Hand-over after the visit to the electrical wholesaler

They supply electricians who refit flats and schools, and want a flush push-button light switch for dry rooms. Each press changes the lamp, and the button always comes back to the same place. One switch must work a lamp alone, or two must work it from two doors. The box holds only live and switched wires, no neutral.

- **Volume and cost:** 200,000 a year, at a factory cost of no more than €2.50.
- **Wall box:** DIN 49073, 55 mm clear mouth, 40 mm deep, with M3 screws 60 mm apart on a level or an upright line. Boxes sit up to 5° crooked. Leave at least 10 mm behind the switch for the wires.
- **Front:** hides a plaster hole up to 75 mm across, is no more than 95 mm square, and stands no more than 20 mm out from the wall.
- **Wires:** solid, 1.5 to 2.5 mm², stripped 11 mm, two at every connection. Connecting a switch should take under a minute. Each wire holds against a 30 N pull, yet can be taken out again.
- **Electrical:** 250 V AC, 10 A, 40,000 operations, to EN 60669-1. That means 3 mm of air across the open switch and between live parts and metal that can be touched, IP20, and the 850 °C glow-wire test for whatever holds live parts.
- **Hand:** children and old people use it, so no more than 8 N wherever the finger lands on the button, and no more than 5 mm of travel. Button and cover survive someone leaning on them with 100 N.
- **Mass:** no more than 130 g, as packs of ten go by post.

We are a medium-sized maker of wiring accessories. We have a toolroom, assembly lines, presses, moulding machines and a test laboratory. Our regular suppliers do die casting, turned parts, plating, ceramics, springs, fasteners, printed circuits, contact materials and packaging.

## Design

**What the box, the wires and the thumb demand**

With no neutral, an electronic or relay switch has no ordinary supply, so the press itself must do the switching. The job needs one common terminal and two outputs. Three loads size the structure: 100 N on the front, about 50 N from a screwdriver or a wire at the back, and a press near the end of the button. Heights below are from the wall face.

**1. A steel frame on the wall, a plastic insert behind it**

The frame is galvanised steel, 70 mm square and 1.52 mm thick. Four keyhole slots on the 60 mm circle suit level and upright box screws. They run 6° past centre, and 5° the other way the screw heads still bear beside the keyholes, which covers a crooked box.

The front screws need a thread about one diameter long. A plain plate 3.1 mm thick would give it, but 3,920 mm² × 3.1 mm × 7.85 g/cm³ = 95 g, against 47 g at 1.52 mm. That would take the switch to nearly 160 g. Drawn eyelets, 1.6 mm deep, give 3.1 mm of thread in the thin plate.

The insert is 37 × 39.5 mm with 2 mm corners, so it measures 52.5 mm across the corners and passes the 55 mm mouth. It ends 27.4 mm behind the wall.

**2. A finger that finds the other side at each press**

A latching push-push mechanism leaves the button at two heights, so it is out. A ratchet drum returns the button: at eight steps a turn and 5 mm of rim travel it would be 12.7 mm across, which fits. But its contacts part as slowly as the hand moves, and would need a snap action as well.

I choose a swinging finger and a tumbler. The tumbler's top is a ridge between two notches, and it rests tilted 22° to one side. The finger slides down the flank, which then lies at 32°, into the raised notch. From 2.4 mm of stroke it turns the tumbler. On the way back the return spring squares the finger, so the next press finds the other notch.

The return spring has a rate of 0.2 N/mm and is compressed 4.9 mm at rest, which gives 1 N.

**3. Contacts that don't follow the hand**

A blade fixed to the tumbler would creep open with a slow press. Here a separate copper bar hangs in two forks, and a snap spring stands between it and the tumbler's arm. At 3.7 mm of stroke the spring's end passes the bar's plane, and both parts fly over.

- Spring force at rest: (10.4 − 6.3) mm × 0.57 N/mm = 2.3 N.
- Tip force: 2.3 N × sin 22.6° × 6.5/9.2 = 0.6 N.
- Air: the open tips stand 5.7 mm apart. The forks are 3 mm wide and the open output's strip starts 4.8 mm from centre, so 4.8 − 1.5 = 3.3 mm.

**4. A button that may be pressed at its end**

A press 12.5 mm off centre binds in a short guide. Friction takes the share 2 × µ × 12.5/L of the force: 75 % at µ = 0.3 in a 10 mm guide, 29 % in one of 26 mm. So the plunger slides on two posts in guides 26 mm long. At full press the posts end 3.2 mm above the floor, so there is little more to gain.

The button stands 16 mm out and travels 4.5 mm, until it is flush with its collar. There its skirt lands on the steel, which carries a leaning thumb.

**5. Wires that push in**

Six screw clamps would use up the electrician's minute. Instead, each terminal is a brass arch with a stainless leaf sprung inside it. A slit gives each wire its own tongue, and the clamping force closes within the metal. Funnels stop the insulation and lead the bare wire along the brass. A sunk button, reached by screwdriver, lifts both tongues.

**6. A front held by two screws**

The cover plate is 86 mm square, with a 43 mm hole. A 46.4 mm disc clamps it, and two M3 screws draw the disc's bosses onto the steel. The cover's rim is moulded 0.2 mm too deep, so it bows and presses on the wall. A ring inside it stands 0.15 mm off the steel and takes the load when someone leans on the cover.

**Materials and making at 200,000 a year**

This volume pays for hard moulds and progressive dies.

- Cover plate, disc, button, base, guide cover: flame-retardant polycarbonate, moulded with draft. Slides form the side windows.
- Plunger and finger: acetal, for low friction.
- Tumbler and release buttons: flame-retardant polyamide, glass-filled in the release buttons.
- Strips: 0.76 mm brass, stamped and bent. Only the common strip and the bar are silvered, because the bar rocks on bare metal there. The outputs touch through their rivets and stay plain, which saves cost.
- Terminal springs: slit and formed from hard stainless strip, with the biting edges left as cut.
- Coil springs: coiled with closed ends.
- Front screws: cold-headed, slotted, thread-rolled, nickel-plated.
- Bought: M3 × 16 box screws and silver-nickel contact rivets.

**Order of assembly**

1. Stake the rivets. Push the snap spring onto the bar, and slide a leaf into each arch.
2. Face down, stand the finger in the plunger. Add the return spring, the guide cover and the greased tumbler.
3. Put the release buttons in the base, press in the three strips and hang the bar.
4. Snap the drive into the base; bar and tumbler hang plumb, so the spring finds its seat.
5. Clip on the frame, snap on the button, test.
6. On site: wire it, twist it 15° onto the box screws and tighten. Then fit cover, disc and front screws.

**Check against the brief**

- Two-way switching, button returns: met. The bar joins the common to one output or the other, and the return spring still presses the button out with 1 N at rest.
- Box: met. 52.5 mm in the 55 mm mouth, 12.6 mm left for wires where 10 mm is asked, both screw positions, 5° of levelling either way.
- Front: met. 86 mm square of the 95 allowed, 16 mm out of 20, and 5.5 mm past a 75 mm plaster hole on each side.
- Two wires of up to 2.5 mm² at each connection: met. The holes are 2.2 mm for a 1.8 mm wire, and the 11 mm bare end has 11.2 mm between the funnel's throat and the arch.
- Wiring time and 30 N pull: to be tested. I estimate 15.8 N of clamping a tongue, so the bite must do part of the holding.
- Release: to be tested. It is stiff, at an estimated 40 N, and it frees both wires of a terminal at once.
- 3 mm of air across the open switch: not shown. Fork and strip are drawn 3.3 mm apart, but the bowed snap spring comes closest, at an estimated 3.2 mm, and 0.2 mm of scatter would use up that margin. Add up the tolerances before release, set the outputs further out if they need more, and measure it on first samples.
- 3 mm to touchable metal: met. Screw ends and brass are 6.2 mm apart in depth alone.
- 10 A, 40,000 operations, glow wire: to be tested.
- IP20: to be tested. Walls overlap and nothing is sealed.
- Travel: met, 4.5 mm against 5 mm.
- 8 N anywhere: missed at the ends. I estimate 6.4 to 7 N at the centre, which guide friction raises to about 9 to 10 N at 12.5 mm off centre. The notches must lie further out on the tumbler, until the centre needs no more than 8 N × 0.71 = 5.7 N; that takes stroke.
- 100 N on button or cover: to be tested. The button's load ends on the steel, the cover's on the steel and the wall.
- Mass: met, 110 g with a limit of 130 g.
- €2.50: not costed. Pieces, tools and assembly must be priced before release. An insert without screws, silver only where needed, and one arch shape for all terminals serve it.

Three weak spots come with the snap action. Only 0.8 mm of stroke is left after the snap, and perhaps 0.4 mm at the loose end of the tolerances. A button held just short of the snap lets the tip force fall to zero. At 10 A that can start a fire. Any over-centre spring has such a point; here the tips press with less than 0.1 N only in the tumbler's last 2° before the snap, which is 2.8 mm × sin 2° = 0.1 mm of stroke. EN 60669-1 tests it by slow switching, which the switch must pass before release. And a welded tip is pulled open with only about 0.7 N. It can leave a lamp live, so the 40,000 operations must show that the tips still part. If they stick, the tumbler needs a face that knocks the bar open, which the model lacks. As with any two-way switch, the button doesn't tell whether the lamp is dead, and work on the lamp starts at the fuse.

The model that follows doesn't have the new notches yet, and its release waits for them and for the tests:

1. Redraw the tumbler within 5 mm of travel. Check that the finger still slides into the notches, how much stroke is left after the snap, and the 3 mm of air again.
2. On samples, measure the press at both ends and the heating at 10 A just short of the snap. If the tips overheat, redraw the arm and the snap spring to narrow that last 0.1 mm.

design.py (build123d, millimetres) builds the pieces and their assembly, and ends with product, the parts list, where each made piece names the folder of its shop programs. Its other words: bodies: what moves as one, the first standing still; joins: how the copies of a body hold; joints: a tree, each at 0 in the pose drawn; flexible: thin and springy; stops: copies that meet at the end of a range; followers: pushed along until they touch; springs: their two ends; order: each copy with the way it comes from, and how far; show: about six seconds of the product at work; stands: false if it is held, hung or bolted down; mounted: what a wall, door or bench holds; set: formed after fitting; pushed: stays until it is moved on; limbs: a latch, tab or flap that bends as part of its piece; yearly: how many are made in a year; spec: the ratings, loads, sizes and flows of such a product; turn: leaves its place by turning.

FILE: design.py
"""Flush push-button wall switch: two-way, alternate action, 250 V 10 A.

A press slides the finger into the tumbler's raised notch and turns the tumbler, whose arm carries one end of the snap spring.
The contact bar hangs in a cradle, and the spring presses on it below its pivot, so the bar has no stable middle:
once the spring's end passes its plane, bar and tumbler fly over; let go before that, the tumbler falls back.
It needs no earth, as base and guide cover wall the steel plate and its screws off from live metal; its fuse is the house circuit's.
The pieces are drawn with z out of the wall and y up; z = 0 is the face of the wall.
"""
from math import asin, atan2, cos, degrees, hypot, radians, sin, sqrt, tan

from build123d import *


# Front
PLATE, PLATE_R, PLATE_EDGE = 86, 9.5, 3.5
DISC_D, DISC_EDGE = 46.4, 1.5
WINDOW_L, WINDOW_W, WINDOW_R = 30.5, 21.5, 4.4
COLLAR, COLLAR_EDGE, COLLAR_BLEND = 1.4, 0.8, 0.3
BUTTON_L, BUTTON_W, BUTTON_R, BUTTON_EDGE = 29.9, 20.8, 4.1, 0.6
SCREW_PITCH, RECESS_D, RECESS_EDGE, HEAD_D, SCREW_TURN = 35.5, 5.5, 0.25, 4.7, -22
SLOT_W, CROSS_L, CROSS_W, CONE_D = 0.8, 3.2, 0.8, 2.1
PLATE_Z, DISC_Z, COLLAR_Z, BUTTON_Z, SEAT_Z = 7, 9.5, 11.5, 16, 7.4  # heights above the wall
PLATE_WALL, PLATE_HOLE, SPIGOT, SPIGOT_H, BOSS_D, BUTTON_WALL = 2, 43, 1.5, 2, 6.4, 1.5
PLATE_SPRING = 0.2  # the rim is drawn so far into the wall: the plate bows, and presses under the disc
THREAD, THREAD_PITCH, SCREW_HOLE, SCREW_L, NECK_D, NECK_L = 3, 0.5, 3.2, 10, 2.7, 1  # M3
HEAD_H, HEAD_SIDE, SLOT_H, CROSS_H, CONE_H, CONE_END, POINT = 2, 1.3, 0.9, 1.2, 1.8, 1.3, 0.3

# Moulding
DRAFT, FRONT_DRAFT, RIB, ROOT_R = 0.6, 2, 1.2, 0.4
BARB, LAND, RAMP = 0.6, 0.5, 0.2  # a catching face that slopes by RAMP wedges tight and still locks
SEAT_PLAY, PLAY, METAL_PLAY = 0.1, 0.15, 0.2  # on each side: in small seats, in guides, and against stamped pieces
TIGHT = 0.04  # on each side, where a strip is pressed in or a catch wedges

# Mounting plate, for a flush wall box to DIN 49073 with its screws 60 apart
MOUNT, MOUNT_R, MOUNT_T, BOX_PITCH = 70, 6, 1.52, 60
KEY_D, KEY_W, KEY_FROM, KEY_TO = 6.5, 3.5, -15, 6  # keyhole slots, from and to in degrees along the screw circle
OPENING_L, OPENING_W, OPENING_R = 27.5, 19.2, 0.8
EYELET_D, EYELET_H = 4.2, 1.6

# Base and guide cover
BASE_L, BASE_W, BASE_R, BASE_WALL, INNER_WALL, FLOOR_Z, FLOOR_T = 37, 39.5, 2, 1.3, 1.5, -25.8, 1.6
CLIP_W, CLIP_ROOT, CLIP_H, CLIP_BARB, LUG_W, LUG_H, LUG_PITCH = 14, 6, 4.5, 0.8, 3, 1.3, 23
COVER_Z, COVER_T, POCKET_D, POCKET_Z = -1.2, 1.5, 6, -3.4
BEARING_W, BEARING_T, BEARING_END = 4.6, 1.3, 2.8
LIP_Z = COVER_Z - COVER_T

# Plunger
STROKE, PLUNGER_T, POST_D, POST_PITCH, GUIDE_D, GUIDE_L = 4.5, 1.8, 4.4, 19, 7, 26
CATCH_Z, CATCH_W, CATCH_H, CATCH_PITCH, HOOK_W, HOOK_T, HOOK_H = 8, 3, 1.5, 12, 5, 1, 1.6
CATCH_RISE = 0.3  # the catching face slopes, so the barbs enter before the skirt bottoms and draw the button home
BUTTON_H = BUTTON_Z - STROKE - MOUNT_T  # the skirt bottoms on the steel, so that a hand's full force passes the insert by
ROOF_Z = BUTTON_Z - BUTTON_WALL
PLUNGER_Z = ROOF_Z - PLUNGER_T
PLUNGER_L, PLUNGER_W = [size - 2 * (BUTTON_WALL + PLAY + SEAT_PLAY) for size in (BUTTON_L, BUTTON_W)]
HOOK_Y, CATCH_Y = [PLUNGER_W / 2 + (PLUNGER_Z - z) * tan(radians(DRAFT)) for z in (LIP_Z, CATCH_Z + CATCH_H)]
GUIDE_Z = PLUNGER_Z - STROKE - 2 * PLAY

# Push finger and tumbler
FINGER_Z, FINGER_L, FINGER_T, KNOB_R, NOSE_R = 11.4, 17.6, 2.4, 0.9, 0.5
NAPE, SHOULDER, FULCRUM, FINGER_SLOT, FREE_TRAVEL = 1, 3, 1.8, 7, 0.7
AXLE_Z, AXLE_D, AXLE_L, THROW = -9.5, 1.6, 4.7, 22
RIDGE_Z, RIDGE_R, NOTCH_X, NOTCH_Z, HORN = 2.3, 0.3, 2.8, -0.2, 1  # the notch is placed by the nose's centre
TUMBLER_L, TUMBLER_T, BELLY_Z, ARM_L, EDGE_W, EDGE_R, EDGE_ANGLE = 10, 3, -2.3, 5.6, 4.8, 0.2, 46
RETURN_SPRING = {"wire": 0.5, "outer": 9.4, "active_coils": 4.5, "free_length": 14.5}
SNAP_SPRING = {"wire": 0.35, "outer": 4.4, "active_coils": 4, "free_length": 10.4}
SPRING_BORE = SNAP_SPRING["outer"] - 2 * SNAP_SPRING["wire"]
FLANK = atan2(RIDGE_Z - NOTCH_Z, NOTCH_X) + asin((RIDGE_R + NOSE_R) / hypot(RIDGE_Z - NOTCH_Z, NOTCH_X))
HORN_Z = NOTCH_Z - NOSE_R / cos(FLANK) + HORN * tan(FLANK)

# Contacts; the bar's sizes run from its pivot
STRIP_T, BEND_R, CORNER_R = 0.76, 1, 0.4
PIVOT_Z, TILT, BAR_T, BAR_R, LEG_W, SEAT_DROP, TIP_DROP = -13.3, 18, 0.61, 0.25, 2, 6.5, 9.2
TANG_NECK, TANG_BARB, TANG_H = 2.5, 0.6, 1.6
TIP_D, TIP_H, TIP_DOME, TIP_HOLE, TAIL_D, TAIL_H, PAD_W = 3, 0.8, 4, 1.6, 2.3, 0.4, 4.2
CRADLE_W, FORK_W, FORK_H, FORK_R, FORK_ANGLE, BRIDGE_Z, SOCKET_H = 2.4, 3, 1.2, 0.5, 45, 3, 8

# Terminals, from their own centre line and the base's floor
ARCH_X, ARCH_W, ARCH_Y, ARCH_SPAN, ARCH_H = 10.8, 12, 6.6, 10.4, 17
LEAF_T, LEAF_W, LEAF_R, LEAF_L, LEAF_ANGLE, TOE_L, TOE_ANGLE, LEAF_LIFT = 0.46, 11.6, 1.9, 5.9, 20, 3.8, 62, 19
SLIT_W, SLIT_END = 1.3, 9
WIRE_X, WIRE_HOLE, FUNNEL_D, FUNNEL_Z, BLOCK_H = 4.1, 2.2, 4.4, 3.5, 5.5  # for H07V-U of 1.5 to 2.5 mm2, stripped 10 to 12
RELEASE_W, RELEASE_T, STEM_W, RELEASE_Z, RELEASE_SUNK, RELEASE_TRAVEL = 4, 3, 1.7, 7, 0.3, 4.9
LOOP_R = LEAF_R + LEAF_T
LEAF_BACK = ARCH_H - STRIP_T - BEND_R - LOOP_R
CLAMP_Y = ARCH_Y + ARCH_SPAN
ARCH_FROM, ARCH_END = ARCH_Y - STRIP_T, CLAMP_Y + STRIP_T
RELEASE_Y = CLAMP_Y - PLAY - RELEASE_T / 2


def turned(x, z, angle):
    """A point of a piece that is tilted about y."""
    return Vector(x, 0, z).rotate(Axis.Y, angle)


# As drawn the tumbler's arm points to the right, and the spring holds the bar on the left-hand tip.
DOME = turned(TIP_DOME - TIP_H - BAR_T / 2, -TIP_DROP, TILT) + turned(-2 * TIP_DOME, 0, TILT / 4)
PAD_X, PAD_Z = -DOME.X - TIP_DOME + TIP_H - ARCH_X, PIVOT_Z + DOME.Z - FLOOR_Z
SPRING_FOOT = Vector(0, 0, PIVOT_Z) + turned(0, -SEAT_DROP, TILT)
SPRING_WAY = Vector(0, 0, AXLE_Z) + turned(0, -ARM_L, -THROW) - SPRING_FOOT
LEAN = degrees(atan2(SPRING_WAY.X, SPRING_WAY.Z))
TRIP = TILT - degrees(asin((AXLE_Z - PIVOT_Z) * sin(radians(TILT)) / ARM_L))  # the tumbler's angle past centre at the snap
SWING = degrees(asin(hypot(NOTCH_X, NOTCH_Z) / FINGER_L))
RETURN_SPRING["fitted_length"] = FINGER_Z - SHOULDER - COVER_Z
SNAP_SPRING["fitted_length"] = SPRING_WAY.length

# The terminals stand in three corners of the base: two outputs, then the common.
CORNERS = [Rot(0, 0, turn) * Pos(side * ARCH_X, 0) for side in (1, -1) for turn in (0, 180)]
TERMINALS = CORNERS[:3]
SCREWS = [(0, SCREW_PITCH / 2), (0, -SCREW_PITCH / 2)]
FROM_MIN_Y = (Align.CENTER, Align.MIN)
FROM_MIN_Z = (Align.CENTER, Align.CENTER, Align.MIN)
level = Plane.XY.offset


def edges_at(piece, z, select=Select.ALL):
    return piece.edges(select).filter_by(lambda edge: abs(edge.center().Z - z) < 0.001)


def make_cover_plate():
    with BuildPart() as plate:
        for inset, mode in ((0, Mode.ADD), (PLATE_WALL, Mode.SUBTRACT)):
            with BuildPart(mode=mode) as shell:
                with BuildSketch(level(-PLATE_SPRING)):
                    RectangleRounded(PLATE - 2 * inset, PLATE - 2 * inset, PLATE_R - inset)
                extrude(amount=PLATE_Z + PLATE_SPRING - inset, taper=FRONT_DRAFT)
                fillet(shell.edges().group_by(Axis.Z)[-1], PLATE_EDGE - inset)
        # Ring that stands clear of the mounting plate until a hand leans on the cover
        with BuildSketch(level(PLATE_Z - PLATE_WALL)):
            Circle(PLATE_HOLE / 2 + RIB)
        extrude(amount=MOUNT_T + PLAY + PLATE_WALL - PLATE_Z, taper=DRAFT)
        fillet(edges_at(plate, PLATE_Z - PLATE_WALL, Select.LAST), ROOT_R)
        with BuildSketch(level(PLATE_Z)):
            Circle(PLATE_HOLE / 2)
        extrude(amount=-PLATE_Z, taper=-DRAFT, mode=Mode.SUBTRACT)
        # Ribs that square it on the mounting plate's edges
        with BuildSketch(level(LAND)):
            with PolarLocations(MOUNT / 2 + 2 * PLAY, 4), GridLocations(0, MOUNT / 2, 1, 2):
                Rectangle((PLATE - MOUNT) / 2 - PLATE_WALL, RIB, align=(Align.MIN, Align.CENTER))
        extrude(amount=PLATE_Z - PLATE_WALL, taper=-DRAFT)
    return plate.part


def make_centre_disc():
    with BuildPart() as disc:
        with BuildSketch(level(PLATE_Z)):
            Circle(DISC_D / 2)
        extrude(amount=DISC_Z - PLATE_Z, taper=FRONT_DRAFT)
        fillet(disc.edges().group_by(Axis.Z)[-1], DISC_EDGE)
        # Collar, blended into the face
        with BuildSketch(level(DISC_Z)):
            RectangleRounded(WINDOW_L + 2 * COLLAR, WINDOW_W + 2 * COLLAR, WINDOW_R + COLLAR)
        extrude(amount=COLLAR_Z - DISC_Z, taper=FRONT_DRAFT)
        fillet(disc.edges().group_by(Axis.Z)[-1], COLLAR_EDGE)
        fillet(disc.faces().filter_by(Plane.XY).sort_by(Axis.Z)[1].inner_wires()[0].edges(), COLLAR_BLEND)
        # Spigot in the cover plate's hole; the bosses stand on the steel, so the screws don't bend the disc
        with BuildSketch(level(PLATE_Z)) as spigot:
            Circle(PLATE_HOLE / 2)
            Circle(PLATE_HOLE / 2 - SPIGOT, mode=Mode.SUBTRACT)
            with Locations(SCREWS):
                Circle(RECESS_D / 2 + SPIGOT)
            Circle(PLATE_HOLE / 2 - PLAY, mode=Mode.INTERSECT)
            fillet(spigot.face().inner_wires()[0].vertices(), SPIGOT)
        extrude(amount=-SPIGOT_H)
        with BuildSketch(level(PLATE_Z - SPIGOT_H)), Locations(SCREWS):
            Circle(BOSS_D / 2)
        extrude(amount=MOUNT_T + SPIGOT_H - PLATE_Z, taper=DRAFT)
        # Two tongues reach in behind the base's clips and lock them
        with BuildSketch(level(PLATE_Z)), GridLocations(BASE_L - 2 * (BASE_WALL + PLAY) - SPIGOT, 0, 2, 1):
            Rectangle(SPIGOT, CLIP_W / 2)
        extrude(amount=LAND - PLATE_Z, taper=DRAFT)
        with BuildSketch(level(COLLAR_Z)):
            RectangleRounded(WINDOW_L, WINDOW_W, WINDOW_R)
        extrude(amount=PLATE_Z - COLLAR_Z, taper=-DRAFT, mode=Mode.SUBTRACT)
        with Locations(level(DISC_Z)), Locations(SCREWS):
            Hole(RECESS_D / 2, DISC_Z - SEAT_Z)
        fillet(disc.edges(Select.LAST).filter_by(GeomType.CIRCLE), RECESS_EDGE)
        with BuildSketch(level(SEAT_Z)), Locations(SCREWS):
            Circle(SCREW_HOLE / 2)
        extrude(amount=-SEAT_Z, taper=-DRAFT, mode=Mode.SUBTRACT)
    return disc.part


def make_button():
    with BuildPart() as button:
        with BuildSketch(level(BUTTON_Z - BUTTON_H)):
            RectangleRounded(BUTTON_L, BUTTON_W, BUTTON_R)
        extrude(amount=BUTTON_H, taper=FRONT_DRAFT / 2)
        fillet(button.edges().group_by(Axis.Z)[-1], BUTTON_EDGE)
        with BuildSketch(level(BUTTON_Z - BUTTON_H)):
            RectangleRounded(BUTTON_L - 2 * BUTTON_WALL, BUTTON_W - 2 * BUTTON_WALL, BUTTON_R - BUTTON_WALL)
        extrude(amount=BUTTON_H - BUTTON_WALL, taper=FRONT_DRAFT / 2, mode=Mode.SUBTRACT)
        fillet(edges_at(button, ROOF_Z), ROOT_R)
        # Windows for the plunger's barbs, below the collar
        with BuildSketch(Plane.XZ), Locations((0, CATCH_Z - PLAY)), GridLocations(CATCH_PITCH, 0, 2, 1):
            Rectangle(CATCH_W + 2 * PLAY, CATCH_H + PLAY, align=FROM_MIN_Y)
        extrude(amount=BUTTON_W, both=True, mode=Mode.SUBTRACT)
    return button.part


def screw_cross():
    """Cross recess with four small points between its arms."""
    with BuildSketch() as cross:
        with PolarLocations(0, 2, angular_range=180):
            Rectangle(CROSS_L, CROSS_W)
        with PolarLocations(0, 4, start_angle=45):
            Polygon((0, -CROSS_W / 2), (CROSS_L / 2, 0), (0, CROSS_W / 2), align=None)
    return cross.sketch


def make_front_screw():
    """M3 with a small pan head, cross and slot."""
    with BuildPart() as screw:
        with BuildSketch(Plane.XZ):
            with BuildLine():
                side = Polyline((HEAD_D / 2, HEAD_SIDE), (HEAD_D / 2, 0), (THREAD / 2, 0), (NECK_D / 2, (NECK_D - THREAD) / 2),
                                (NECK_D / 2, -NECK_L), (THREAD / 2, -NECK_L), (THREAD / 2, POINT - SCREW_L),
                                (THREAD / 2 - POINT, -SCREW_L), (0, -SCREW_L), (0, HEAD_H))
                TangentArc(side @ 1, side @ 0, tangent=(1, 0))
            make_face()
        revolve(axis=Axis.Z)
        with BuildSketch(level(HEAD_H)):
            add(screw_cross())
        extrude(amount=-CROSS_H, mode=Mode.SUBTRACT)  # the arms have straight walls and a flat floor
        with Locations((0, 0, HEAD_H - CONE_H)):  # the centre takes the point of a Pozidriv 1 driver
            Cone(CONE_END / 2, CONE_D / 2, CONE_H, align=FROM_MIN_Z, mode=Mode.SUBTRACT)
        with Locations((0, 0, HEAD_H - SLOT_H)):
            Box(RECESS_D, SLOT_W, SLOT_H, align=FROM_MIN_Z, mode=Mode.SUBTRACT)
    return screw.part


def make_box_screw():  # ISO 7045 M3 x 16
    head_d, head_h, length = 5.6, 2.4, 16
    with BuildPart() as screw:
        Cylinder(head_d / 2, head_h, align=FROM_MIN_Z)
        fillet(screw.edges().group_by(Axis.Z)[-1], head_h / 2)
        with BuildSketch():
            Circle(THREAD / 2)
        extrude(amount=-length)
        with BuildSketch(level(head_h)):
            add(screw_cross())
        extrude(amount=-CROSS_H, mode=Mode.SUBTRACT)
    return screw.part


def plate_opening():
    """The mounting plate's window, with a notch for each clip of the base."""
    with BuildSketch() as opening:
        Rectangle(OPENING_L, OPENING_W)
        Rectangle(BASE_L + 2 * METAL_PLAY, CLIP_W + OPENING_R)
    return opening.sketch


def make_mounting_plate():
    with BuildPart() as plate:
        with BuildSketch():
            RectangleRounded(MOUNT, MOUNT, MOUNT_R)
            with PolarLocations(BOX_PITCH / 2, 4, start_angle=KEY_FROM):
                Circle(KEY_D / 2, mode=Mode.SUBTRACT)
            with BuildLine(mode=Mode.PRIVATE):
                arc = CenterArc((0, 0), BOX_PITCH / 2, KEY_FROM, KEY_TO - KEY_FROM)
            with PolarLocations(0, 4):
                SlotArc(arc, KEY_W, mode=Mode.SUBTRACT)
        extrude(amount=MOUNT_T)
        with BuildSketch() as opening:
            add(plate_opening())
            fillet(opening.vertices(), OPENING_R)
        extrude(amount=MOUNT_T, mode=Mode.SUBTRACT)
        # Eyelets, drawn out backward, make the threads one diameter long
        with BuildSketch(), Locations(SCREWS):
            Circle(EYELET_D / 2)
        extrude(amount=-EYELET_H)
        fillet(edges_at(plate, 0, Select.LAST), ROOT_R)
        with Locations(SCREWS):
            Hole(THREAD / 2)
    return plate.part


def funnel_block():
    """Takes two wires' insulation and stops it, and leads their bare ends along the strip; its slope holds the leaf's loop."""
    foot = ARCH_Y + LOOP_R + (LOOP_R + 2 * METAL_PLAY) / cos(radians(LEAF_ANGLE)) - LOOP_R * tan(radians(LEAF_ANGLE))
    with BuildPart() as block:
        with BuildSketch(Plane.YZ):
            Polygon((foot, 0), (ARCH_END + LAND, 0), (ARCH_END + LAND, BLOCK_H), (foot + BLOCK_H * tan(radians(LEAF_ANGLE)), BLOCK_H), align=None)
        extrude(amount=ARCH_W / 2 + LAND, both=True)
    return block.part


def terminal_ports():
    """Two funnels, and between them the slot of the release button."""
    with BuildPart() as ports:
        with BuildSketch(level(FUNNEL_Z)), Locations((0, CLAMP_Y - WIRE_HOLE / 2)), GridLocations(2 * WIRE_X, 0, 2, 1):
            Circle(FUNNEL_D / 2)
        extrude(amount=-FUNNEL_Z - FLOOR_T, taper=-DRAFT)
        with Locations((0, CLAMP_Y - WIRE_HOLE / 2, FUNNEL_Z)), GridLocations(2 * WIRE_X, 0, 2, 1):
            Cone(FUNNEL_D / 2, WIRE_HOLE / 2, BLOCK_H - FUNNEL_Z - LAND, align=FROM_MIN_Z)
            Cylinder(WIRE_HOLE / 2, BLOCK_H - FUNNEL_Z, align=FROM_MIN_Z)
        with BuildSketch(level(BLOCK_H)), Locations((0, RELEASE_Y)):
            Rectangle(STEM_W + 2 * SEAT_PLAY, RELEASE_T + 2 * PLAY)
        extrude(amount=-BLOCK_H - FLOOR_T, taper=-DRAFT)
    return ports.part


def make_base():
    room_l, room_w = 2 * (ARCH_X - TIGHT) + ARCH_W, 2 * (ARCH_END - TIGHT)
    side, front, gate = ARCH_X - ARCH_W / 2 + TIGHT, ARCH_FROM + TIGHT, STRIP_T + BEND_R
    with BuildPart() as base:
        with BuildSketch():
            RectangleRounded(BASE_L, BASE_W, BASE_R)
        extrude(amount=FLOOR_Z - FLOOR_T, taper=DRAFT)
        with BuildSketch():
            RectangleRounded(BASE_L - 2 * BASE_WALL, BASE_W - 2 * BASE_WALL, BASE_R - BASE_WALL)
        extrude(amount=FLOOR_Z + ARCH_H, taper=DRAFT, mode=Mode.SUBTRACT)
        with BuildSketch(level(FLOOR_Z)):
            Rectangle(room_l, room_w)
        extrude(amount=ARCH_H, taper=-DRAFT, mode=Mode.SUBTRACT)
        # Two walls shut off each corner; the chambers narrow toward the floor, where the strips are a press fit
        with BuildSketch(level(FLOOR_Z)):
            with Locations((side + gate, front)):
                Rectangle(ARCH_W - gate + LAND, INNER_WALL, align=(Align.MIN, Align.MAX))
            with Locations((side, front + RIB)):
                Rectangle(INNER_WALL, ARCH_END - front - RIB + LAND, align=(Align.MAX, Align.MIN))
            mirror(about=Plane.YZ)
            mirror(about=Plane.XZ)
        extrude(amount=ARCH_H, taper=DRAFT)
        # Two ribs grip the cradle's far upright, out of the bar's way
        with BuildSketch(level(FLOOR_Z)), Locations((0, -ARCH_FROM)), GridLocations(CRADLE_W + RIB - 2 * TIGHT, 0, 2, 1):
            Rectangle(RIB, CRADLE_W, align=(Align.CENTER, Align.MAX))
        extrude(amount=SOCKET_H, taper=DRAFT)
        with Locations(level(FLOOR_Z)), Locations(TERMINALS):
            add(funnel_block())
            add(terminal_ports(), mode=Mode.SUBTRACT)
        # Two clips that draw it against the mounting plate, the slits that free them, and windows for the cover's lugs
        with BuildSketch(Plane.XZ):
            barb, catch = CLIP_BARB + METAL_PLAY, MOUNT_T - TIGHT + CLIP_BARB * RAMP
            with Locations((BASE_L / 2, 0)):
                Polygon((-BASE_WALL, 0), (0, 0), (0, catch - barb * RAMP), (barb, catch), (barb, catch + LAND),
                        (-PLAY, CLIP_H), (PLAY - BASE_WALL, CLIP_H), align=None)
            mirror(about=Plane.YZ)
        extrude(amount=CLIP_W / 2, both=True)
        with BuildSketch(Plane.YZ):
            with GridLocations(CLIP_W + RIB, 0, 2, 1):
                SlotOverall(2 * CLIP_ROOT, RIB, rotation=90)
            with Locations((0, LIP_Z + LUG_H + (BARB - PLAY) * RAMP - TIGHT)), GridLocations(LUG_PITCH, 0, 2, 1):
                Rectangle(LUG_W + 2 * PLAY, COVER_T, align=(Align.CENTER, Align.MAX))
        extrude(amount=BASE_L, both=True, mode=Mode.SUBTRACT)
        # Room for the front screws
        Box(POCKET_D, 2 * BASE_W, -2 * POCKET_Z, mode=Mode.SUBTRACT)
    return base.part

def make_guide_cover():
    length, width = [size - 2 * (BASE_WALL + PLAY) for size in (BASE_L, BASE_W)]
    hook_slot = HOOK_T + BARB + 3 * PLAY
    stop, cheek = turned(TUMBLER_L / 2, HORN_Z, -THROW), TUMBLER_T / 2 + SEAT_PLAY
    with BuildPart() as cover:
        with BuildSketch(level(LIP_Z)):
            RectangleRounded(length, width, BASE_R - BASE_WALL)
            Rectangle(FINGER_SLOT, FINGER_T + 3 * PLAY, mode=Mode.SUBTRACT)
            with GridLocations(0, 2 * (HOOK_Y + PLAY) - hook_slot, 1, 2):  # the plunger's hooks pass here
                Rectangle(HOOK_W + 3 * PLAY, hook_slot, mode=Mode.SUBTRACT)
            with GridLocations(length, 0, 2, 1):  # the base's clips bend in here
                Rectangle(2 * BARB, CLIP_W + RIB, mode=Mode.SUBTRACT)
        extrude(amount=COVER_T)
        # Lugs that snap into the base
        with BuildSketch(Plane.XZ.offset(LUG_PITCH / 2), Plane.XZ.offset(-LUG_PITCH / 2)):
            with Locations((length / 2, LIP_Z)):
                Polygon((0, 0), (BARB, LUG_H - LAND), (BARB, LUG_H), (0, LUG_H + BARB * RAMP), align=None)
            mirror(about=Plane.YZ)
        extrude(amount=LUG_W / 2, both=True)
        # Long guides for the plunger, so that the button doesn't cock when it is pressed at one end
        for root, end in ((COVER_Z, GUIDE_Z), (LIP_Z, GUIDE_Z - GUIDE_L)):
            with BuildSketch(level(root)), GridLocations(POST_PITCH, 0, 2, 1):
                Circle(GUIDE_D / 2)
            extrude(amount=end - root, taper=DRAFT)
            fillet(edges_at(cover, root, Select.LAST), ROOT_R)
        with BuildSketch(level(GUIDE_Z)), GridLocations(POST_PITCH, 0, 2, 1):
            Circle(POST_D / 2 + SEAT_PLAY)
        extrude(amount=-GUIDE_L, taper=DRAFT, mode=Mode.SUBTRACT)
        # Rim of the return spring's seat
        with BuildSketch(level(COVER_Z)):
            Circle(RETURN_SPRING["outer"] / 2 + PLAY + RIB)
            Circle(RETURN_SPRING["outer"] / 2 + PLAY, mode=Mode.SUBTRACT)
            Rectangle(FINGER_SLOT, width, mode=Mode.INTERSECT)
        extrude(amount=RIB)
        # Two bearings, which the tumbler's axles spread by their lead-in and then snap into, and its two stops
        with BuildSketch(level(LIP_Z)), GridLocations(0, 2 * cheek + BEARING_T, 1, 2):
            Rectangle(BEARING_W, BEARING_T)
        extrude(amount=AXLE_Z - BEARING_END - LIP_Z, taper=DRAFT)
        with BuildSketch(Plane.YZ), Locations((0, AXLE_Z - BEARING_END)):
            Triangle(a=AXLE_L, B=65, C=65, align=FROM_MIN_Y)
        extrude(amount=BEARING_W / 2, both=True, mode=Mode.SUBTRACT)
        with Locations((0, 0, AXLE_Z)):
            Cylinder(AXLE_D / 2 + SEAT_PLAY, 2 * AXLE_L, rotation=(90, 0, 0), mode=Mode.SUBTRACT)
        with BuildSketch(level(LIP_Z)), PolarLocations(stop.X - LAND, 2):
            Rectangle((POST_PITCH - GUIDE_D) / 2 - stop.X + 2 * LAND, RIB, align=(Align.MIN, Align.CENTER))
        extrude(amount=AXLE_Z + stop.Z - LIP_Z, taper=DRAFT)
        # Feet that lead it into the base, stand on the chambers' walls and hold the arches down
        with BuildSketch(level(LIP_Z)), GridLocations(2 * (ARCH_X - LAND), ARCH_FROM + ARCH_END - 2 * LAND, 2, 2):
            with PolarLocations(0, 2, angular_range=180):
                Rectangle(ARCH_W + 2 * LAND, RIB)
        extrude(amount=FLOOR_Z + ARCH_H - LIP_Z, taper=DRAFT)
        # Ribs that pass what pushes on the feet to the mounting plate
        with BuildSketch(level(COVER_Z)), GridLocations(0, OPENING_W + RIB, 1, 2):
            Rectangle(OPENING_L, RIB)
        extrude(amount=-COVER_Z - SEAT_PLAY)
        # Pockets that wall the front screws off from the terminals
        with BuildSketch(level(LIP_Z)):
            with Locations(SCREWS):
                Circle(POCKET_D / 2 + RIB)
            Rectangle(length, width, mode=Mode.INTERSECT)
        extrude(amount=POCKET_Z - RIB - LIP_Z, taper=DRAFT)
        with Locations(level(COVER_Z)), Locations(SCREWS):
            Hole(POCKET_D / 2, COVER_Z - POCKET_Z)
    return cover.part


def make_plunger():
    edge = PLUNGER_W / 2
    with BuildPart() as plunger:
        # Long hooks catch under the guide cover, short ones in the button's windows
        with BuildSketch(Plane.YZ):
            barb = HOOK_Y + BARB + PLAY
            Polygon((edge - RIB, PLUNGER_Z), (HOOK_Y - HOOK_T, LIP_Z - HOOK_H), (HOOK_Y - PLAY, LIP_Z - HOOK_H),
                    (barb, LIP_Z - LAND), (barb, LIP_Z), (HOOK_Y, LIP_Z), (edge, PLUNGER_Z), align=None)
            mirror(about=Plane.YZ)
        extrude(amount=HOOK_W / 2, both=True)
        with BuildSketch(Plane.YZ.offset(CATCH_PITCH / 2), Plane.YZ.offset(-CATCH_PITCH / 2)):
            barb = CATCH_Y + BARB
            Polygon((edge - HOOK_T, PLUNGER_Z), (edge - HOOK_T + SEAT_PLAY, CATCH_Z), (CATCH_Y + PLAY, CATCH_Z),
                    (barb, CATCH_Z + CATCH_RISE), (barb, CATCH_Z + LAND), (CATCH_Y, CATCH_Z + CATCH_H), (edge, PLUNGER_Z), align=None)
            mirror(about=Plane.YZ)
        extrude(amount=CATCH_W / 2, both=True)
        with BuildSketch(level(PLUNGER_Z)):
            RectangleRounded(PLUNGER_L, PLUNGER_W, BUTTON_R - BUTTON_WALL)
        extrude(amount=PLUNGER_T)
        draft(plunger.faces().filter_by(Axis.X).filter_by_position(Axis.Z, LIP_Z, PLUNGER_Z), level(PLUNGER_Z), -DRAFT)
        fillet(edges_at(plunger, PLUNGER_Z).filter_by(Axis.X).filter_by_position(Axis.Y, PLAY - edge, edge - PLAY), ROOT_R)
        chamfer(edges_at(plunger, ROOF_Z), ROOT_R)
        # Two posts, each fluted to a cross
        with BuildSketch(level(PLUNGER_Z)), GridLocations(POST_PITCH, 0, 2, 1):
            Rectangle(GUIDE_D, PLUNGER_T)
            Rectangle(PLUNGER_T, GUIDE_D)
            Circle(POST_D / 2, mode=Mode.INTERSECT)
        extrude(amount=GUIDE_Z - GUIDE_L - PLUNGER_Z, taper=DRAFT)
        # Seat for the finger: its knob slides in the pocket, and its shoulders rock on the two outer edges
        with BuildSketch(level(PLUNGER_Z)):
            Rectangle(2 * FULCRUM, FINGER_T + 2 * RIB)
            Rectangle(2 * (KNOB_R + SEAT_PLAY), FINGER_T + 2 * PLAY, mode=Mode.SUBTRACT)
        extrude(amount=FINGER_Z - NAPE - PLUNGER_Z)
    return plunger.part


def make_push_finger():
    """The return spring presses its flat shoulders on the plunger's seat, which squares it all through the stroke."""
    arm, neck = RETURN_SPRING["outer"] / 2 + PLAY, KNOB_R - PLAY
    spigot = sqrt((RETURN_SPRING["outer"] / 2 - RETURN_SPRING["wire"]) ** 2 - (FINGER_T / 2) ** 2) - PLAY
    with BuildPart() as finger:
        with BuildSketch(Plane.XZ):
            Polygon((0, 0), (0, -FINGER_L), (NOSE_R, -FINGER_L), (RIB, -SHOULDER - RIB), (spigot - LAND, -SHOULDER - RIB),
                    (spigot, -SHOULDER), (arm, -SHOULDER), (arm, -NAPE), (neck, -NAPE), (neck, 0), align=None)
            mirror(about=Plane.YZ)
            Circle(KNOB_R)
            with Locations((0, -FINGER_L)):
                Circle(NOSE_R)
        extrude(amount=FINGER_T / 2, both=True)
    return finger.part


def make_tumbler():
    wedge = radians(EDGE_ANGLE / 2)
    point = ARM_L + EDGE_R / sin(wedge) - EDGE_R / cos(radians(THROW + LEAN))
    ridge, notch = RIDGE_Z + RIDGE_R / cos(FLANK), NOTCH_Z - NOSE_R / cos(FLANK)
    with BuildPart() as tumbler:
        # A ridge between two notches, greased at assembly, and below them the arm
        with BuildSketch(Plane.XZ) as profile:
            Polygon((0, -point), ((point + BELLY_Z) * tan(wedge), BELLY_Z), (NOTCH_X + HORN, BELLY_Z), (TUMBLER_L / 2, notch),
                    (TUMBLER_L / 2, HORN_Z), (NOTCH_X + HORN, HORN_Z), (NOTCH_X, notch), (0, ridge), align=None)
            mirror(about=Plane.YZ)
            fillet(profile.vertices().sort_by(Axis.Y)[-1], RIDGE_R)
            fillet(profile.vertices().sort_by(Axis.Y)[0], EDGE_R)
        extrude(amount=TUMBLER_T / 2, both=True)
        # The spring's end coil rocks on the arm's widened edge; a ball inside the coil keeps it there
        with BuildSketch(Plane.XZ):
            add(profile.sketch_local)
            with Locations((0, -ARM_L)):
                Rectangle(EDGE_W, SPRING_BORE, mode=Mode.INTERSECT)
        extrude(amount=EDGE_W / 2, both=True)
        with Locations((0, 0, -ARM_L)):
            Sphere(SPRING_BORE / 2 - SEAT_PLAY, rotation=(90, 0, 0))
        Cylinder(AXLE_D / 2, AXLE_L, rotation=(90, 0, 0))
    return tumbler.part


def coil(spring):
    with BuildPart() as tube:
        with BuildSketch():
            Circle(spring["outer"] / 2)
            Circle(spring["outer"] / 2 - spring["wire"], mode=Mode.SUBTRACT)
        extrude(amount=spring["fitted_length"])
    return tube.part


def make_return_spring():
    return coil(RETURN_SPRING)


def make_snap_spring():
    return coil(SNAP_SPRING)


def bar_outline():
    """A U with an ear at the top of each leg, and between the legs a barbed tang that grips the spring's end coil."""
    ear, sole = ARCH_Y + STRIP_T, -sqrt(FORK_R**2 - (BAR_T / 2) ** 2)
    seat, end = -SEAT_DROP - BAR_T / 2 * tan(radians(LEAN - TILT)), -TIP_DROP - PAD_W / 2
    leg, shoulder = SNAP_SPRING["outer"] / 2 + LAND, ARCH_FROM - BAR_R
    half = [(PAD_W / 2, end), (leg + LEG_W, seat - LEG_W / 2), (shoulder, sole), (ear, sole), (ear, FORK_H), (shoulder - LEG_W, FORK_H),
            (leg, seat), (TANG_NECK / 2, seat), (SPRING_BORE / 2 + SEAT_PLAY, seat + TANG_BARB), (TANG_NECK / 2, seat + TANG_H)]
    with BuildSketch() as outline:
        Polygon(*half, *[(-y, z) for y, z in reversed(half)], align=None)
    return outline.sketch


def make_contact_bar():
    with BuildPart() as bar:
        with BuildSketch(Plane.YZ) as blank:
            add(bar_outline())
            fillet(blank.vertices(), BAR_R)
            with Locations((0, -TIP_DROP)):
                Circle(TIP_HOLE / 2, mode=Mode.SUBTRACT)
        extrude(amount=BAR_T / 2, both=True)
    return bar.part


def rivet(grip):
    """Domed head of a silver-nickel rivet, and its shank swollen to fill the hole."""
    with BuildPart() as tip:
        Cylinder(TIP_D / 2, TIP_H, align=FROM_MIN_Z)
        with Locations((0, 0, TIP_H - TIP_DOME)):
            Sphere(TIP_DOME, mode=Mode.INTERSECT)
        with BuildSketch():
            Circle(TIP_HOLE / 2)
        extrude(amount=-grip)
    return tip.part


def make_contact_tip():  # as staked
    with BuildPart() as tip:
        add(rivet(STRIP_T))
        with BuildSketch(level(-STRIP_T)):
            Circle(TAIL_D / 2)
        extrude(amount=-TAIL_H)
    return tip.part


def make_moving_tip():  # its tail is staked to a second head
    with BuildPart() as tip:
        add(rivet(BAR_T / 2))
        mirror(about=level(-BAR_T / 2))
    return tip.part


def arch():
    """Its long leg stands on the floor and backs the leaf; the wires lie on the short one."""
    half = STRIP_T / 2
    with BuildPart() as strip:
        with BuildSketch(Plane.YZ):
            with BuildLine():
                FilletPolyline((ARCH_Y - half, 0), (ARCH_Y - half, ARCH_H - half), (CLAMP_Y + half, ARCH_H - half),
                               (CLAMP_Y + half, BLOCK_H + METAL_PLAY), radius=BEND_R + half)
            trace(line_width=STRIP_T)
        extrude(amount=ARCH_W / 2, both=True)
    return strip.part


def make_fixed_strip():
    half, root = STRIP_T / 2, PAD_X + STRIP_T + BEND_R + STRIP_T
    with BuildPart() as strip:
        add(arch())
        # Below a relief, the pad for the tip is bent off the long leg's edge
        with BuildSketch(Plane.XZ.offset(-ARCH_Y)), Locations((root, 0)):
            Rectangle(ARCH_W, PAD_Z + PAD_W / 2 + RIB, align=(Align.MAX, Align.MIN))
        extrude(amount=STRIP_T, mode=Mode.SUBTRACT)
        with BuildSketch():
            with BuildLine():
                FilletPolyline((root, ARCH_Y - half), (PAD_X + half, ARCH_Y - half), (PAD_X + half, -PAD_W / 2), radius=BEND_R + half)
            trace(line_width=STRIP_T)
        extrude(amount=PAD_Z + PAD_W / 2)
        with Locations(Plane.YZ.offset(PAD_X)), Locations((0, PAD_Z)):
            Hole(TIP_HOLE / 2)
    return strip.part


def fork_outline():
    """Half the top of an upright, about the pivot: an ear of the bar stands in the round bottom of its V."""
    half = radians(FORK_ANGLE / 2)
    point = -FORK_R / sin(half)
    return [(CRADLE_W / 2, -FORK_W), (FORK_W / 2, point), (FORK_W / 2, FORK_H), ((FORK_H - point) * tan(half), FORK_H), (0, point)]


def make_common_strip():
    half, pivot = STRIP_T / 2, PIVOT_Z - FLOOR_Z
    with BuildPart() as strip:
        # The cradle is a U that passes under the bar, with a fork on each upright
        with BuildSketch(Plane.YZ.offset(ARCH_X)):
            with BuildLine():
                FilletPolyline((ARCH_Y - half, pivot - FORK_W), (ARCH_Y - half, half), (half - ARCH_Y, half),
                               (half - ARCH_Y, pivot - FORK_W), radius=BEND_R + half)
            trace(line_width=STRIP_T)
        extrude(amount=CRADLE_W / 2, both=True)
        with BuildSketch(*[Plane((ARCH_X, y, pivot), x_dir=(1, 0, 0), z_dir=(0, -1, 0)) for y in (ARCH_Y, -ARCH_FROM)]) as fork:
            Polygon((0, -FORK_W), *fork_outline(), align=None)
            mirror(about=Plane.YZ)
            fillet(fork.vertices().sort_by_distance((0, 0))[0], FORK_R)
        extrude(amount=STRIP_T)
        # A bridge joins the near upright to the arch
        with BuildSketch(Plane.XZ.offset(-ARCH_Y)), Locations((0, BRIDGE_Z)):
            Rectangle(ARCH_X, pivot - FORK_W - BRIDGE_Z, align=Align.MIN)
        extrude(amount=STRIP_T)
        add(arch())
    return strip.part


def make_terminal_spring():
    """A V about the centre of its loop; its biting edges are drawn 0.4 into the strip, which is their preload."""
    with BuildPart() as leaf:
        with BuildSketch(Plane.YZ):
            with BuildLine():
                loop = CenterArc((0, 0), LEAF_R + LEAF_T / 2, 0, LEAF_ANGLE - 180)
                PolarLine(loop @ 0, LEAF_BACK, 90)
                leg = PolarLine(loop @ 1, LEAF_L, 90 + LEAF_ANGLE)
                # The toe is steep enough to push the release button back
                knee = JernArc(leg @ 1, leg % 1, loop.radius, TOE_ANGLE - LEAF_ANGLE)
                PolarLine(knee @ 1, TOE_L, 90 + TOE_ANGLE)
            trace(line_width=LEAF_T)
        extrude(amount=LEAF_W / 2, both=True)
        # A slit gives each of the two wires a tongue of its own
        with BuildSketch(Plane.XZ):
            SlotOverall(2 * SLIT_END, SLIT_W, rotation=90)
        extrude(amount=ARCH_SPAN, both=True, mode=Mode.SUBTRACT)
    return leaf.part


def make_release_button():
    """Its stem ends below the back of the base, where only a screwdriver reaches it."""
    stem = (RELEASE_SUNK - FLOOR_T, RELEASE_Z, STEM_W)
    head = (BLOCK_H, RELEASE_Z, RELEASE_W)  # stops on the base, and lifts both tongues with its round nose
    fin = (BLOCK_H, ARCH_H - STRIP_T - RELEASE_TRAVEL - RELEASE_T / 2, SLIT_W - 2 * PLAY)  # passes between them, and stops on the arch
    with BuildPart() as button:
        for foot, nose, width in (stem, head, fin):
            with BuildSketch(Plane.YZ), Locations((0, nose)):
                Circle(RELEASE_T / 2)
                Rectangle(RELEASE_T, nose - foot, align=(Align.CENTER, Align.MAX))
            extrude(amount=width / 2, both=True)
    return button.part


WALL = Pos(0, 0, PLATE / 2) * Rot(90, 0, 0)
FINGER = WALL * Pos(0, 0, FINGER_Z)
TUMBLER = WALL * Pos(0, 0, AXLE_Z) * Rot(0, -THROW, 0)
BAR = WALL * Pos(0, 0, PIVOT_Z) * Rot(0, TILT, 0)
SPRING = WALL * Pos(SPRING_FOOT) * Rot(0, LEAN, 0)
STRIPS = [WALL * Pos(0, 0, FLOOR_Z) * place for place in TERMINALS]
LEAVES = [strip * Pos(0, ARCH_Y + LOOP_R, LOOP_R) * Rot(0, 0, 180) for strip in STRIPS]
RELEASES = [strip * Pos(0, RELEASE_Y) for strip in STRIPS]

if __name__ == "__main__":
    screw, box_screw, tip = make_front_screw(), make_box_screw(), make_contact_tip()
    fixed_strip, leaf, release = make_fixed_strip(), make_terminal_spring(), make_release_button()
    assembly = Compound(children=[
        WALL * make_mounting_plate(),  # Mounting plate-1
        WALL * make_cover_plate(),  # Cover plate-1
        WALL * make_centre_disc(),  # Centre disc-1
        WALL * make_button(),  # Button-1
        *[WALL * Pos(x, y, SEAT_Z) * Rot(0, 0, SCREW_TURN) * screw for x, y in SCREWS],  # Front screw
        *[WALL * Pos(side * BOX_PITCH / 2, 0, MOUNT_T) * box_screw for side in (1, -1)],  # Box screw
        WALL * make_base(),  # Base-1
        WALL * make_guide_cover(),  # Guide cover-1
        WALL * make_plunger(),  # Plunger-1
        WALL * Pos(0, 0, COVER_Z) * make_return_spring(),  # Return spring-1
        FINGER * make_push_finger(),  # Push finger-1
        TUMBLER * make_tumbler(),  # Tumbler-1
        SPRING * make_snap_spring(),  # Snap spring-1
        BAR * make_contact_bar(),  # Contact bar-1
        BAR * Pos(BAR_T / 2, 0, -TIP_DROP) * Rot(0, 90, 0) * make_moving_tip(),  # Moving tip-1
        *[place * Pos(PAD_X, 0, PAD_Z) * Rot(0, -90, 0) * tip for place in STRIPS[:2]],  # Contact tip
        *[place * fixed_strip for place in STRIPS[:2]],  # Fixed strip
        STRIPS[2] * make_common_strip(),  # Common strip-1
        *[place * leaf for place in LEAVES],  # Terminal spring
        *[place * release for place in RELEASES],  # Release button
    ])


def at(place, z=0):
    return list((place * Pos(0, 0, z)).position)


def rocked(swing):
    """The finger's knob slides out of its pocket as the shoulders rock."""
    angle = radians(abs(swing))
    return {"swing.turn": swing, "swing.slide": FULCRUM * tan(angle) + NAPE - NAPE / cos(angle)}


def in_notch(side, angle):
    """The joints' values with the finger in the right (1) or left (-1) notch and the tumbler at that angle."""
    notch = turned(NOTCH_X, NOTCH_Z, angle)
    swing = asin(notch.X / FINGER_L)
    finger = rocked(-side * degrees(swing))
    press = FINGER_Z - finger["swing.slide"] - FINGER_L * cos(swing) - AXLE_Z - notch.Z
    return {"press": press, **finger, "throw": THROW + side * angle}


def one_press(side):
    """Down to the ridge, along its flank, on to the snap, which leaves the finger behind; then up, and square again once past the ridge."""
    return [{"move": {"press": FREE_TRAVEL}, "seconds": 0.3, "steady": True},
            {"move": in_notch(side, -THROW), "seconds": 0.5, "steady": True},
            {"move": in_notch(side, -THROW / 2), "seconds": 0.25, "steady": True},
            {"move": in_notch(side, TRIP), "seconds": 0.35, "steady": True},
            {"move": {"throw": THROW + side * THROW, "contact": -TILT - side * TILT}, "seconds": 0.15},
            {"move": in_notch(side, THROW), "seconds": 0.3},
            {"move": {"press": FREE_TRAVEL / 2, **rocked(-side * SWING * 2 / 3)}, "seconds": 0.8, "steady": True},
            {"move": {"press": 0, **rocked(0)}, "seconds": 0.35}]


OUT, IN, UP = [0, -1, 0], [0, 1, 0], [0, 0, 1]
WHITE = "#f0f1f1 plastic"
M3 = {"d": THREAD, "pitch": THREAD_PITCH}
LEAF_ROOT = Rot(-70, 0, 0) * Pos(0, LEAF_R + LEAF_T / 2)
STRIP_COPIES = ["Fixed strip-1", "Fixed strip-2", "Common strip-1"]
product = {
    "name": "Flush push-button wall switch",
    "yearly": 200000,

    "pieces": {
        "Cover plate": {"folder": "cover_plate", "material": "PC V0", "finish": WHITE},
        "Centre disc": {"folder": "centre_disc", "material": "PC V0", "finish": WHITE},
        "Button": {"folder": "button", "material": "PC V0", "finish": WHITE},
        "Front screw": {"folder": "front_screw", "material": "cold-heading steel C10C", "finish": "nickel",
                        "threads": [{"male": True, **M3, "from": [0, 0, -NECK_L], "to": [0, 0, -SCREW_L]}]},
        "Box screw": {"bought": "ISO7045 M3x16", "finish": "zinc steel"},  # a plastic box takes a thread-forming 3.2
        "Mounting plate": {"folder": "mounting_plate", "material": "galvanised steel DX51D", "finish": "zinc steel",
                           "threads": [{"male": False, **M3, "from": [x, y, MOUNT_T], "to": [x, y, -EYELET_H]} for x, y in SCREWS]},
        "Base": {"folder": "base", "material": "PC V0", "finish": "black plastic"},
        "Guide cover": {"folder": "guide_cover", "material": "PC V0", "finish": "black plastic"},
        "Plunger": {"folder": "plunger", "material": "acetal (POM)", "finish": "dark grey plastic"},
        "Return spring": {"folder": "return_spring", "material": "spring steel", "finish": "steel"},
        "Push finger": {"folder": "push_finger", "material": "acetal (POM)", "finish": "white plastic"},
        "Tumbler": {"folder": "tumbler", "material": "PA6 V0", "finish": "grey plastic"},
        "Snap spring": {"folder": "snap_spring", "material": "spring steel", "finish": "steel"},
        "Contact bar": {"folder": "contact_bar", "material": "copper", "finish": "silver"},
        "Contact tip": {"bought": "contact rivet AgNi10, head 3 x 0.8, shank 1.5", "material": "silver", "finish": "silver",
                        "grams": 0.08, "set": True},  # the silver holds a tenth of nickel
        "Moving tip": {"bought": "contact rivet AgNi10, head 3 x 0.8, long shank 1.5", "material": "silver", "finish": "silver",
                       "grams": 0.11, "set": True},
        "Fixed strip": {"folder": "fixed_strip", "material": "brass C260", "finish": "brass"},
        "Common strip": {"folder": "common_strip", "material": "brass C260", "finish": "silver"},
        "Terminal spring": {"folder": "terminal_spring", "material": "stainless spring steel 301", "finish": "stainless steel",
                            "flexible": True},
        "Release button": {"folder": "release_button", "material": "PA6-GF30 V0", "finish": "orange plastic"},
    },
    "bodies": {
        "frame": ["Mounting plate-1"],
        "button": ["Button-1", "Plunger-1"],
        "finger": ["Push finger-1"],
        "tumbler": ["Tumbler-1"],
        "bar": ["Contact bar-1", "Moving tip-1", "Snap spring-1"],
        **{f"release {n}": [f"Release button-{n}"] for n in (1, 2, 3)},
    },
    "joins": [
        ["Button-1", "Plunger-1", "snap"], ["Guide cover-1", "Base-1", "snap"], ["Base-1", "Mounting plate-1", "snap"],
        # Hooks and axles snap in, but plunger and tumbler are then only captive and still move
        ["Plunger-1", "Guide cover-1", "snap"], ["Tumbler-1", "Guide cover-1", "snap"],
        *[[strip, "Base-1", "press"] for strip in STRIP_COPIES],
        ["Moving tip-1", "Contact bar-1", "stake"], *[[f"Contact tip-{n}", f"Fixed strip-{n}", "stake"] for n in (1, 2)],
    ],
    "joints": [
        {"name": "press", "type": "slide", "on": "frame", "moves": "button", "at": at(WALL, GUIDE_Z), "axis": IN, "range": [0, STROKE]},
        {"name": "swing", "type": "turn-slide", "on": "button", "moves": "finger", "at": at(FINGER), "axis": IN, "about": UP,
         "range": {"turn": [-SWING, SWING], "slide": [0, rocked(SWING)["swing.slide"]]}},
        {"name": "throw", "type": "hinge", "on": "frame", "moves": "tumbler", "at": at(TUMBLER), "axis": UP, "range": [0, 2 * THROW]},
        # Only the snap spring throws the bar; it holds the tips shut with 0.6 N
        {"name": "contact", "type": "hinge", "on": "frame", "moves": "bar", "at": at(BAR), "axis": UP, "range": [-2 * TILT, 0]},
        *[{"name": f"release {n}", "type": "slide", "on": "frame", "moves": f"release {n}", "at": at(place), "axis": OUT,
           "range": [0, RELEASE_TRAVEL]} for n, place in enumerate(RELEASES, 1)],
    ],
    "limbs": [{"name": f"leaf {n}", "of": f"Terminal spring-{n}", "box": [[-ARCH_W, -ARCH_SPAN, -ARCH_H], [ARCH_W, LEAF_ROOT.position.Y, ARCH_H]],
               "at": at(place * LEAF_ROOT), "axis": -place.x_axis.direction, "range": [0, LEAF_LIFT]} for n, place in enumerate(LEAVES, 1)],
    "followers": [
        # The finger doesn't stay where it is pushed: the return spring squares it again
        {"joint": "swing.turn", "between": ["Push finger-1", "Tumbler-1"], "pushed": True},
        {"joint": "swing.slide", "between": ["Push finger-1", "Plunger-1"], "toward": -1},
        {"joint": "throw", "between": ["Tumbler-1", "Push finger-1"], "pushed": True},
        *[{"joint": f"leaf {n}", "between": [f"leaf {n}", f"Release button-{n}"], "toward": -1} for n in (1, 2, 3)],
    ],
    "stops": [
        {"joint": "press", "at": 0, "between": ["Plunger-1", "Guide cover-1"]},
        {"joint": "press", "at": STROKE, "between": ["Button-1", "Mounting plate-1"]},
        *[{"joint": "throw", "at": end, "between": ["Tumbler-1", "Guide cover-1"]} for end in (0, 2 * THROW)],
        {"joint": "contact", "at": 0, "between": ["Moving tip-1", "Contact tip-2"]},
        {"joint": "contact", "at": -2 * TILT, "between": ["Moving tip-1", "Contact tip-1"]},
        *[{"joint": f"release {n}", "at": end, "between": [f"Release button-{n}", stop]}
          for n, strip in enumerate(STRIP_COPIES, 1) for end, stop in ((0, "Base-1"), (RELEASE_TRAVEL, strip))],
    ],
    "springs": [
        {"copy": "Return spring-1", "from": ["frame", at(WALL, COVER_Z)], "to": ["finger", at(FINGER, -SHOULDER)]},
        {"copy": "Snap spring-1", "from": ["tumbler", at(TUMBLER, -ARM_L)], "to": ["bar", at(SPRING)]},
    ],
    "order": [
        {"group": "bar", "steps": [{"put": ["Contact bar-1"]}, {"put": ["Moving tip-1"], "from": BAR.x_axis.direction, "travel": 5},
                                   {"put": ["Snap spring-1"], "from": SPRING.z_axis.direction, "travel": 12}]},
        *[{"group": f"output {n}", "steps": [{"put": [f"Fixed strip-{n}"]},
                                             {"put": [f"Contact tip-{n}"], "from": -place.x_axis.direction, "travel": 5},
                                             {"put": [f"Terminal spring-{n}"], "from": place.x_axis.direction, "travel": 15}]}
          for n, place in enumerate(STRIPS[:2], 1)],
        {"group": "common", "steps": [{"put": ["Common strip-1"]}, {"put": ["Terminal spring-3"], "from": [-1, 0, 0], "travel": 15}]},
        # The drive is built face down on the plunger, where the finger stands in its pocket in plain sight
        {"group": "drive", "steps": [{"put": ["Plunger-1"]}, *[{"put": [copy], "from": IN, "travel": 40} for copy in (
            "Push finger-1", "Return spring-1", "Guide cover-1", "Tumbler-1")]]},
        # Bar and tumbler hang plumb until they meet, so the ball finds the spring, which stands upright on its tang
        {"group": "insert", "steps": [{"put": ["Base-1"]}, *[{"put": copies, "from": OUT, "travel": 40} for copies in (
            ["Release button-1", "Release button-2", "Release button-3"], ["@output 1"], ["@output 2"], ["@common"], ["@bar"],
            ["@drive"], ["Mounting plate-1"], ["Button-1"])]]},
        # On site it goes over the heads of the box screws and is twisted home
        {"put": ["Box screw-1", "Box screw-2"]},
        {"put": ["@insert"], "turn": {"at": at(WALL), "axis": OUT, "angle": -KEY_FROM}, "from": OUT, "travel": 40},
        *[{"put": copies, "from": OUT, "travel": 40} for copies in (["Cover plate-1"], ["Centre disc-1"], ["Front screw-1", "Front screw-2"])],
    ],
    "show": one_press(1) + one_press(-1),
    "stands": False,
    "mounted": ["Mounting plate-1", "Box screw-1", "Box screw-2"],
    "spec": {"volts": 250, "watts": 2500, "ip": 20, "size": [PLATE, None, PLATE], "grams": 110,
             "mates": [["Mounting plate-1", f"PCD {BOX_PITCH}"]],
             "work": [{"drive": "press", "by": "finger", "out": "throw", "travel": 2 * THROW}],
             # A thumb's full force on button and cover plate, a screwdriver on a release button, a pull on a wire
             "loads": [{"joint": "press", "newtons": 100}, {"on": "Cover plate-1", "newtons": 100, "way": IN},
                       {"joint": "release 1", "newtons": 50}, {"on": "Base-1", "newtons": 50, "way": IN}]},
}
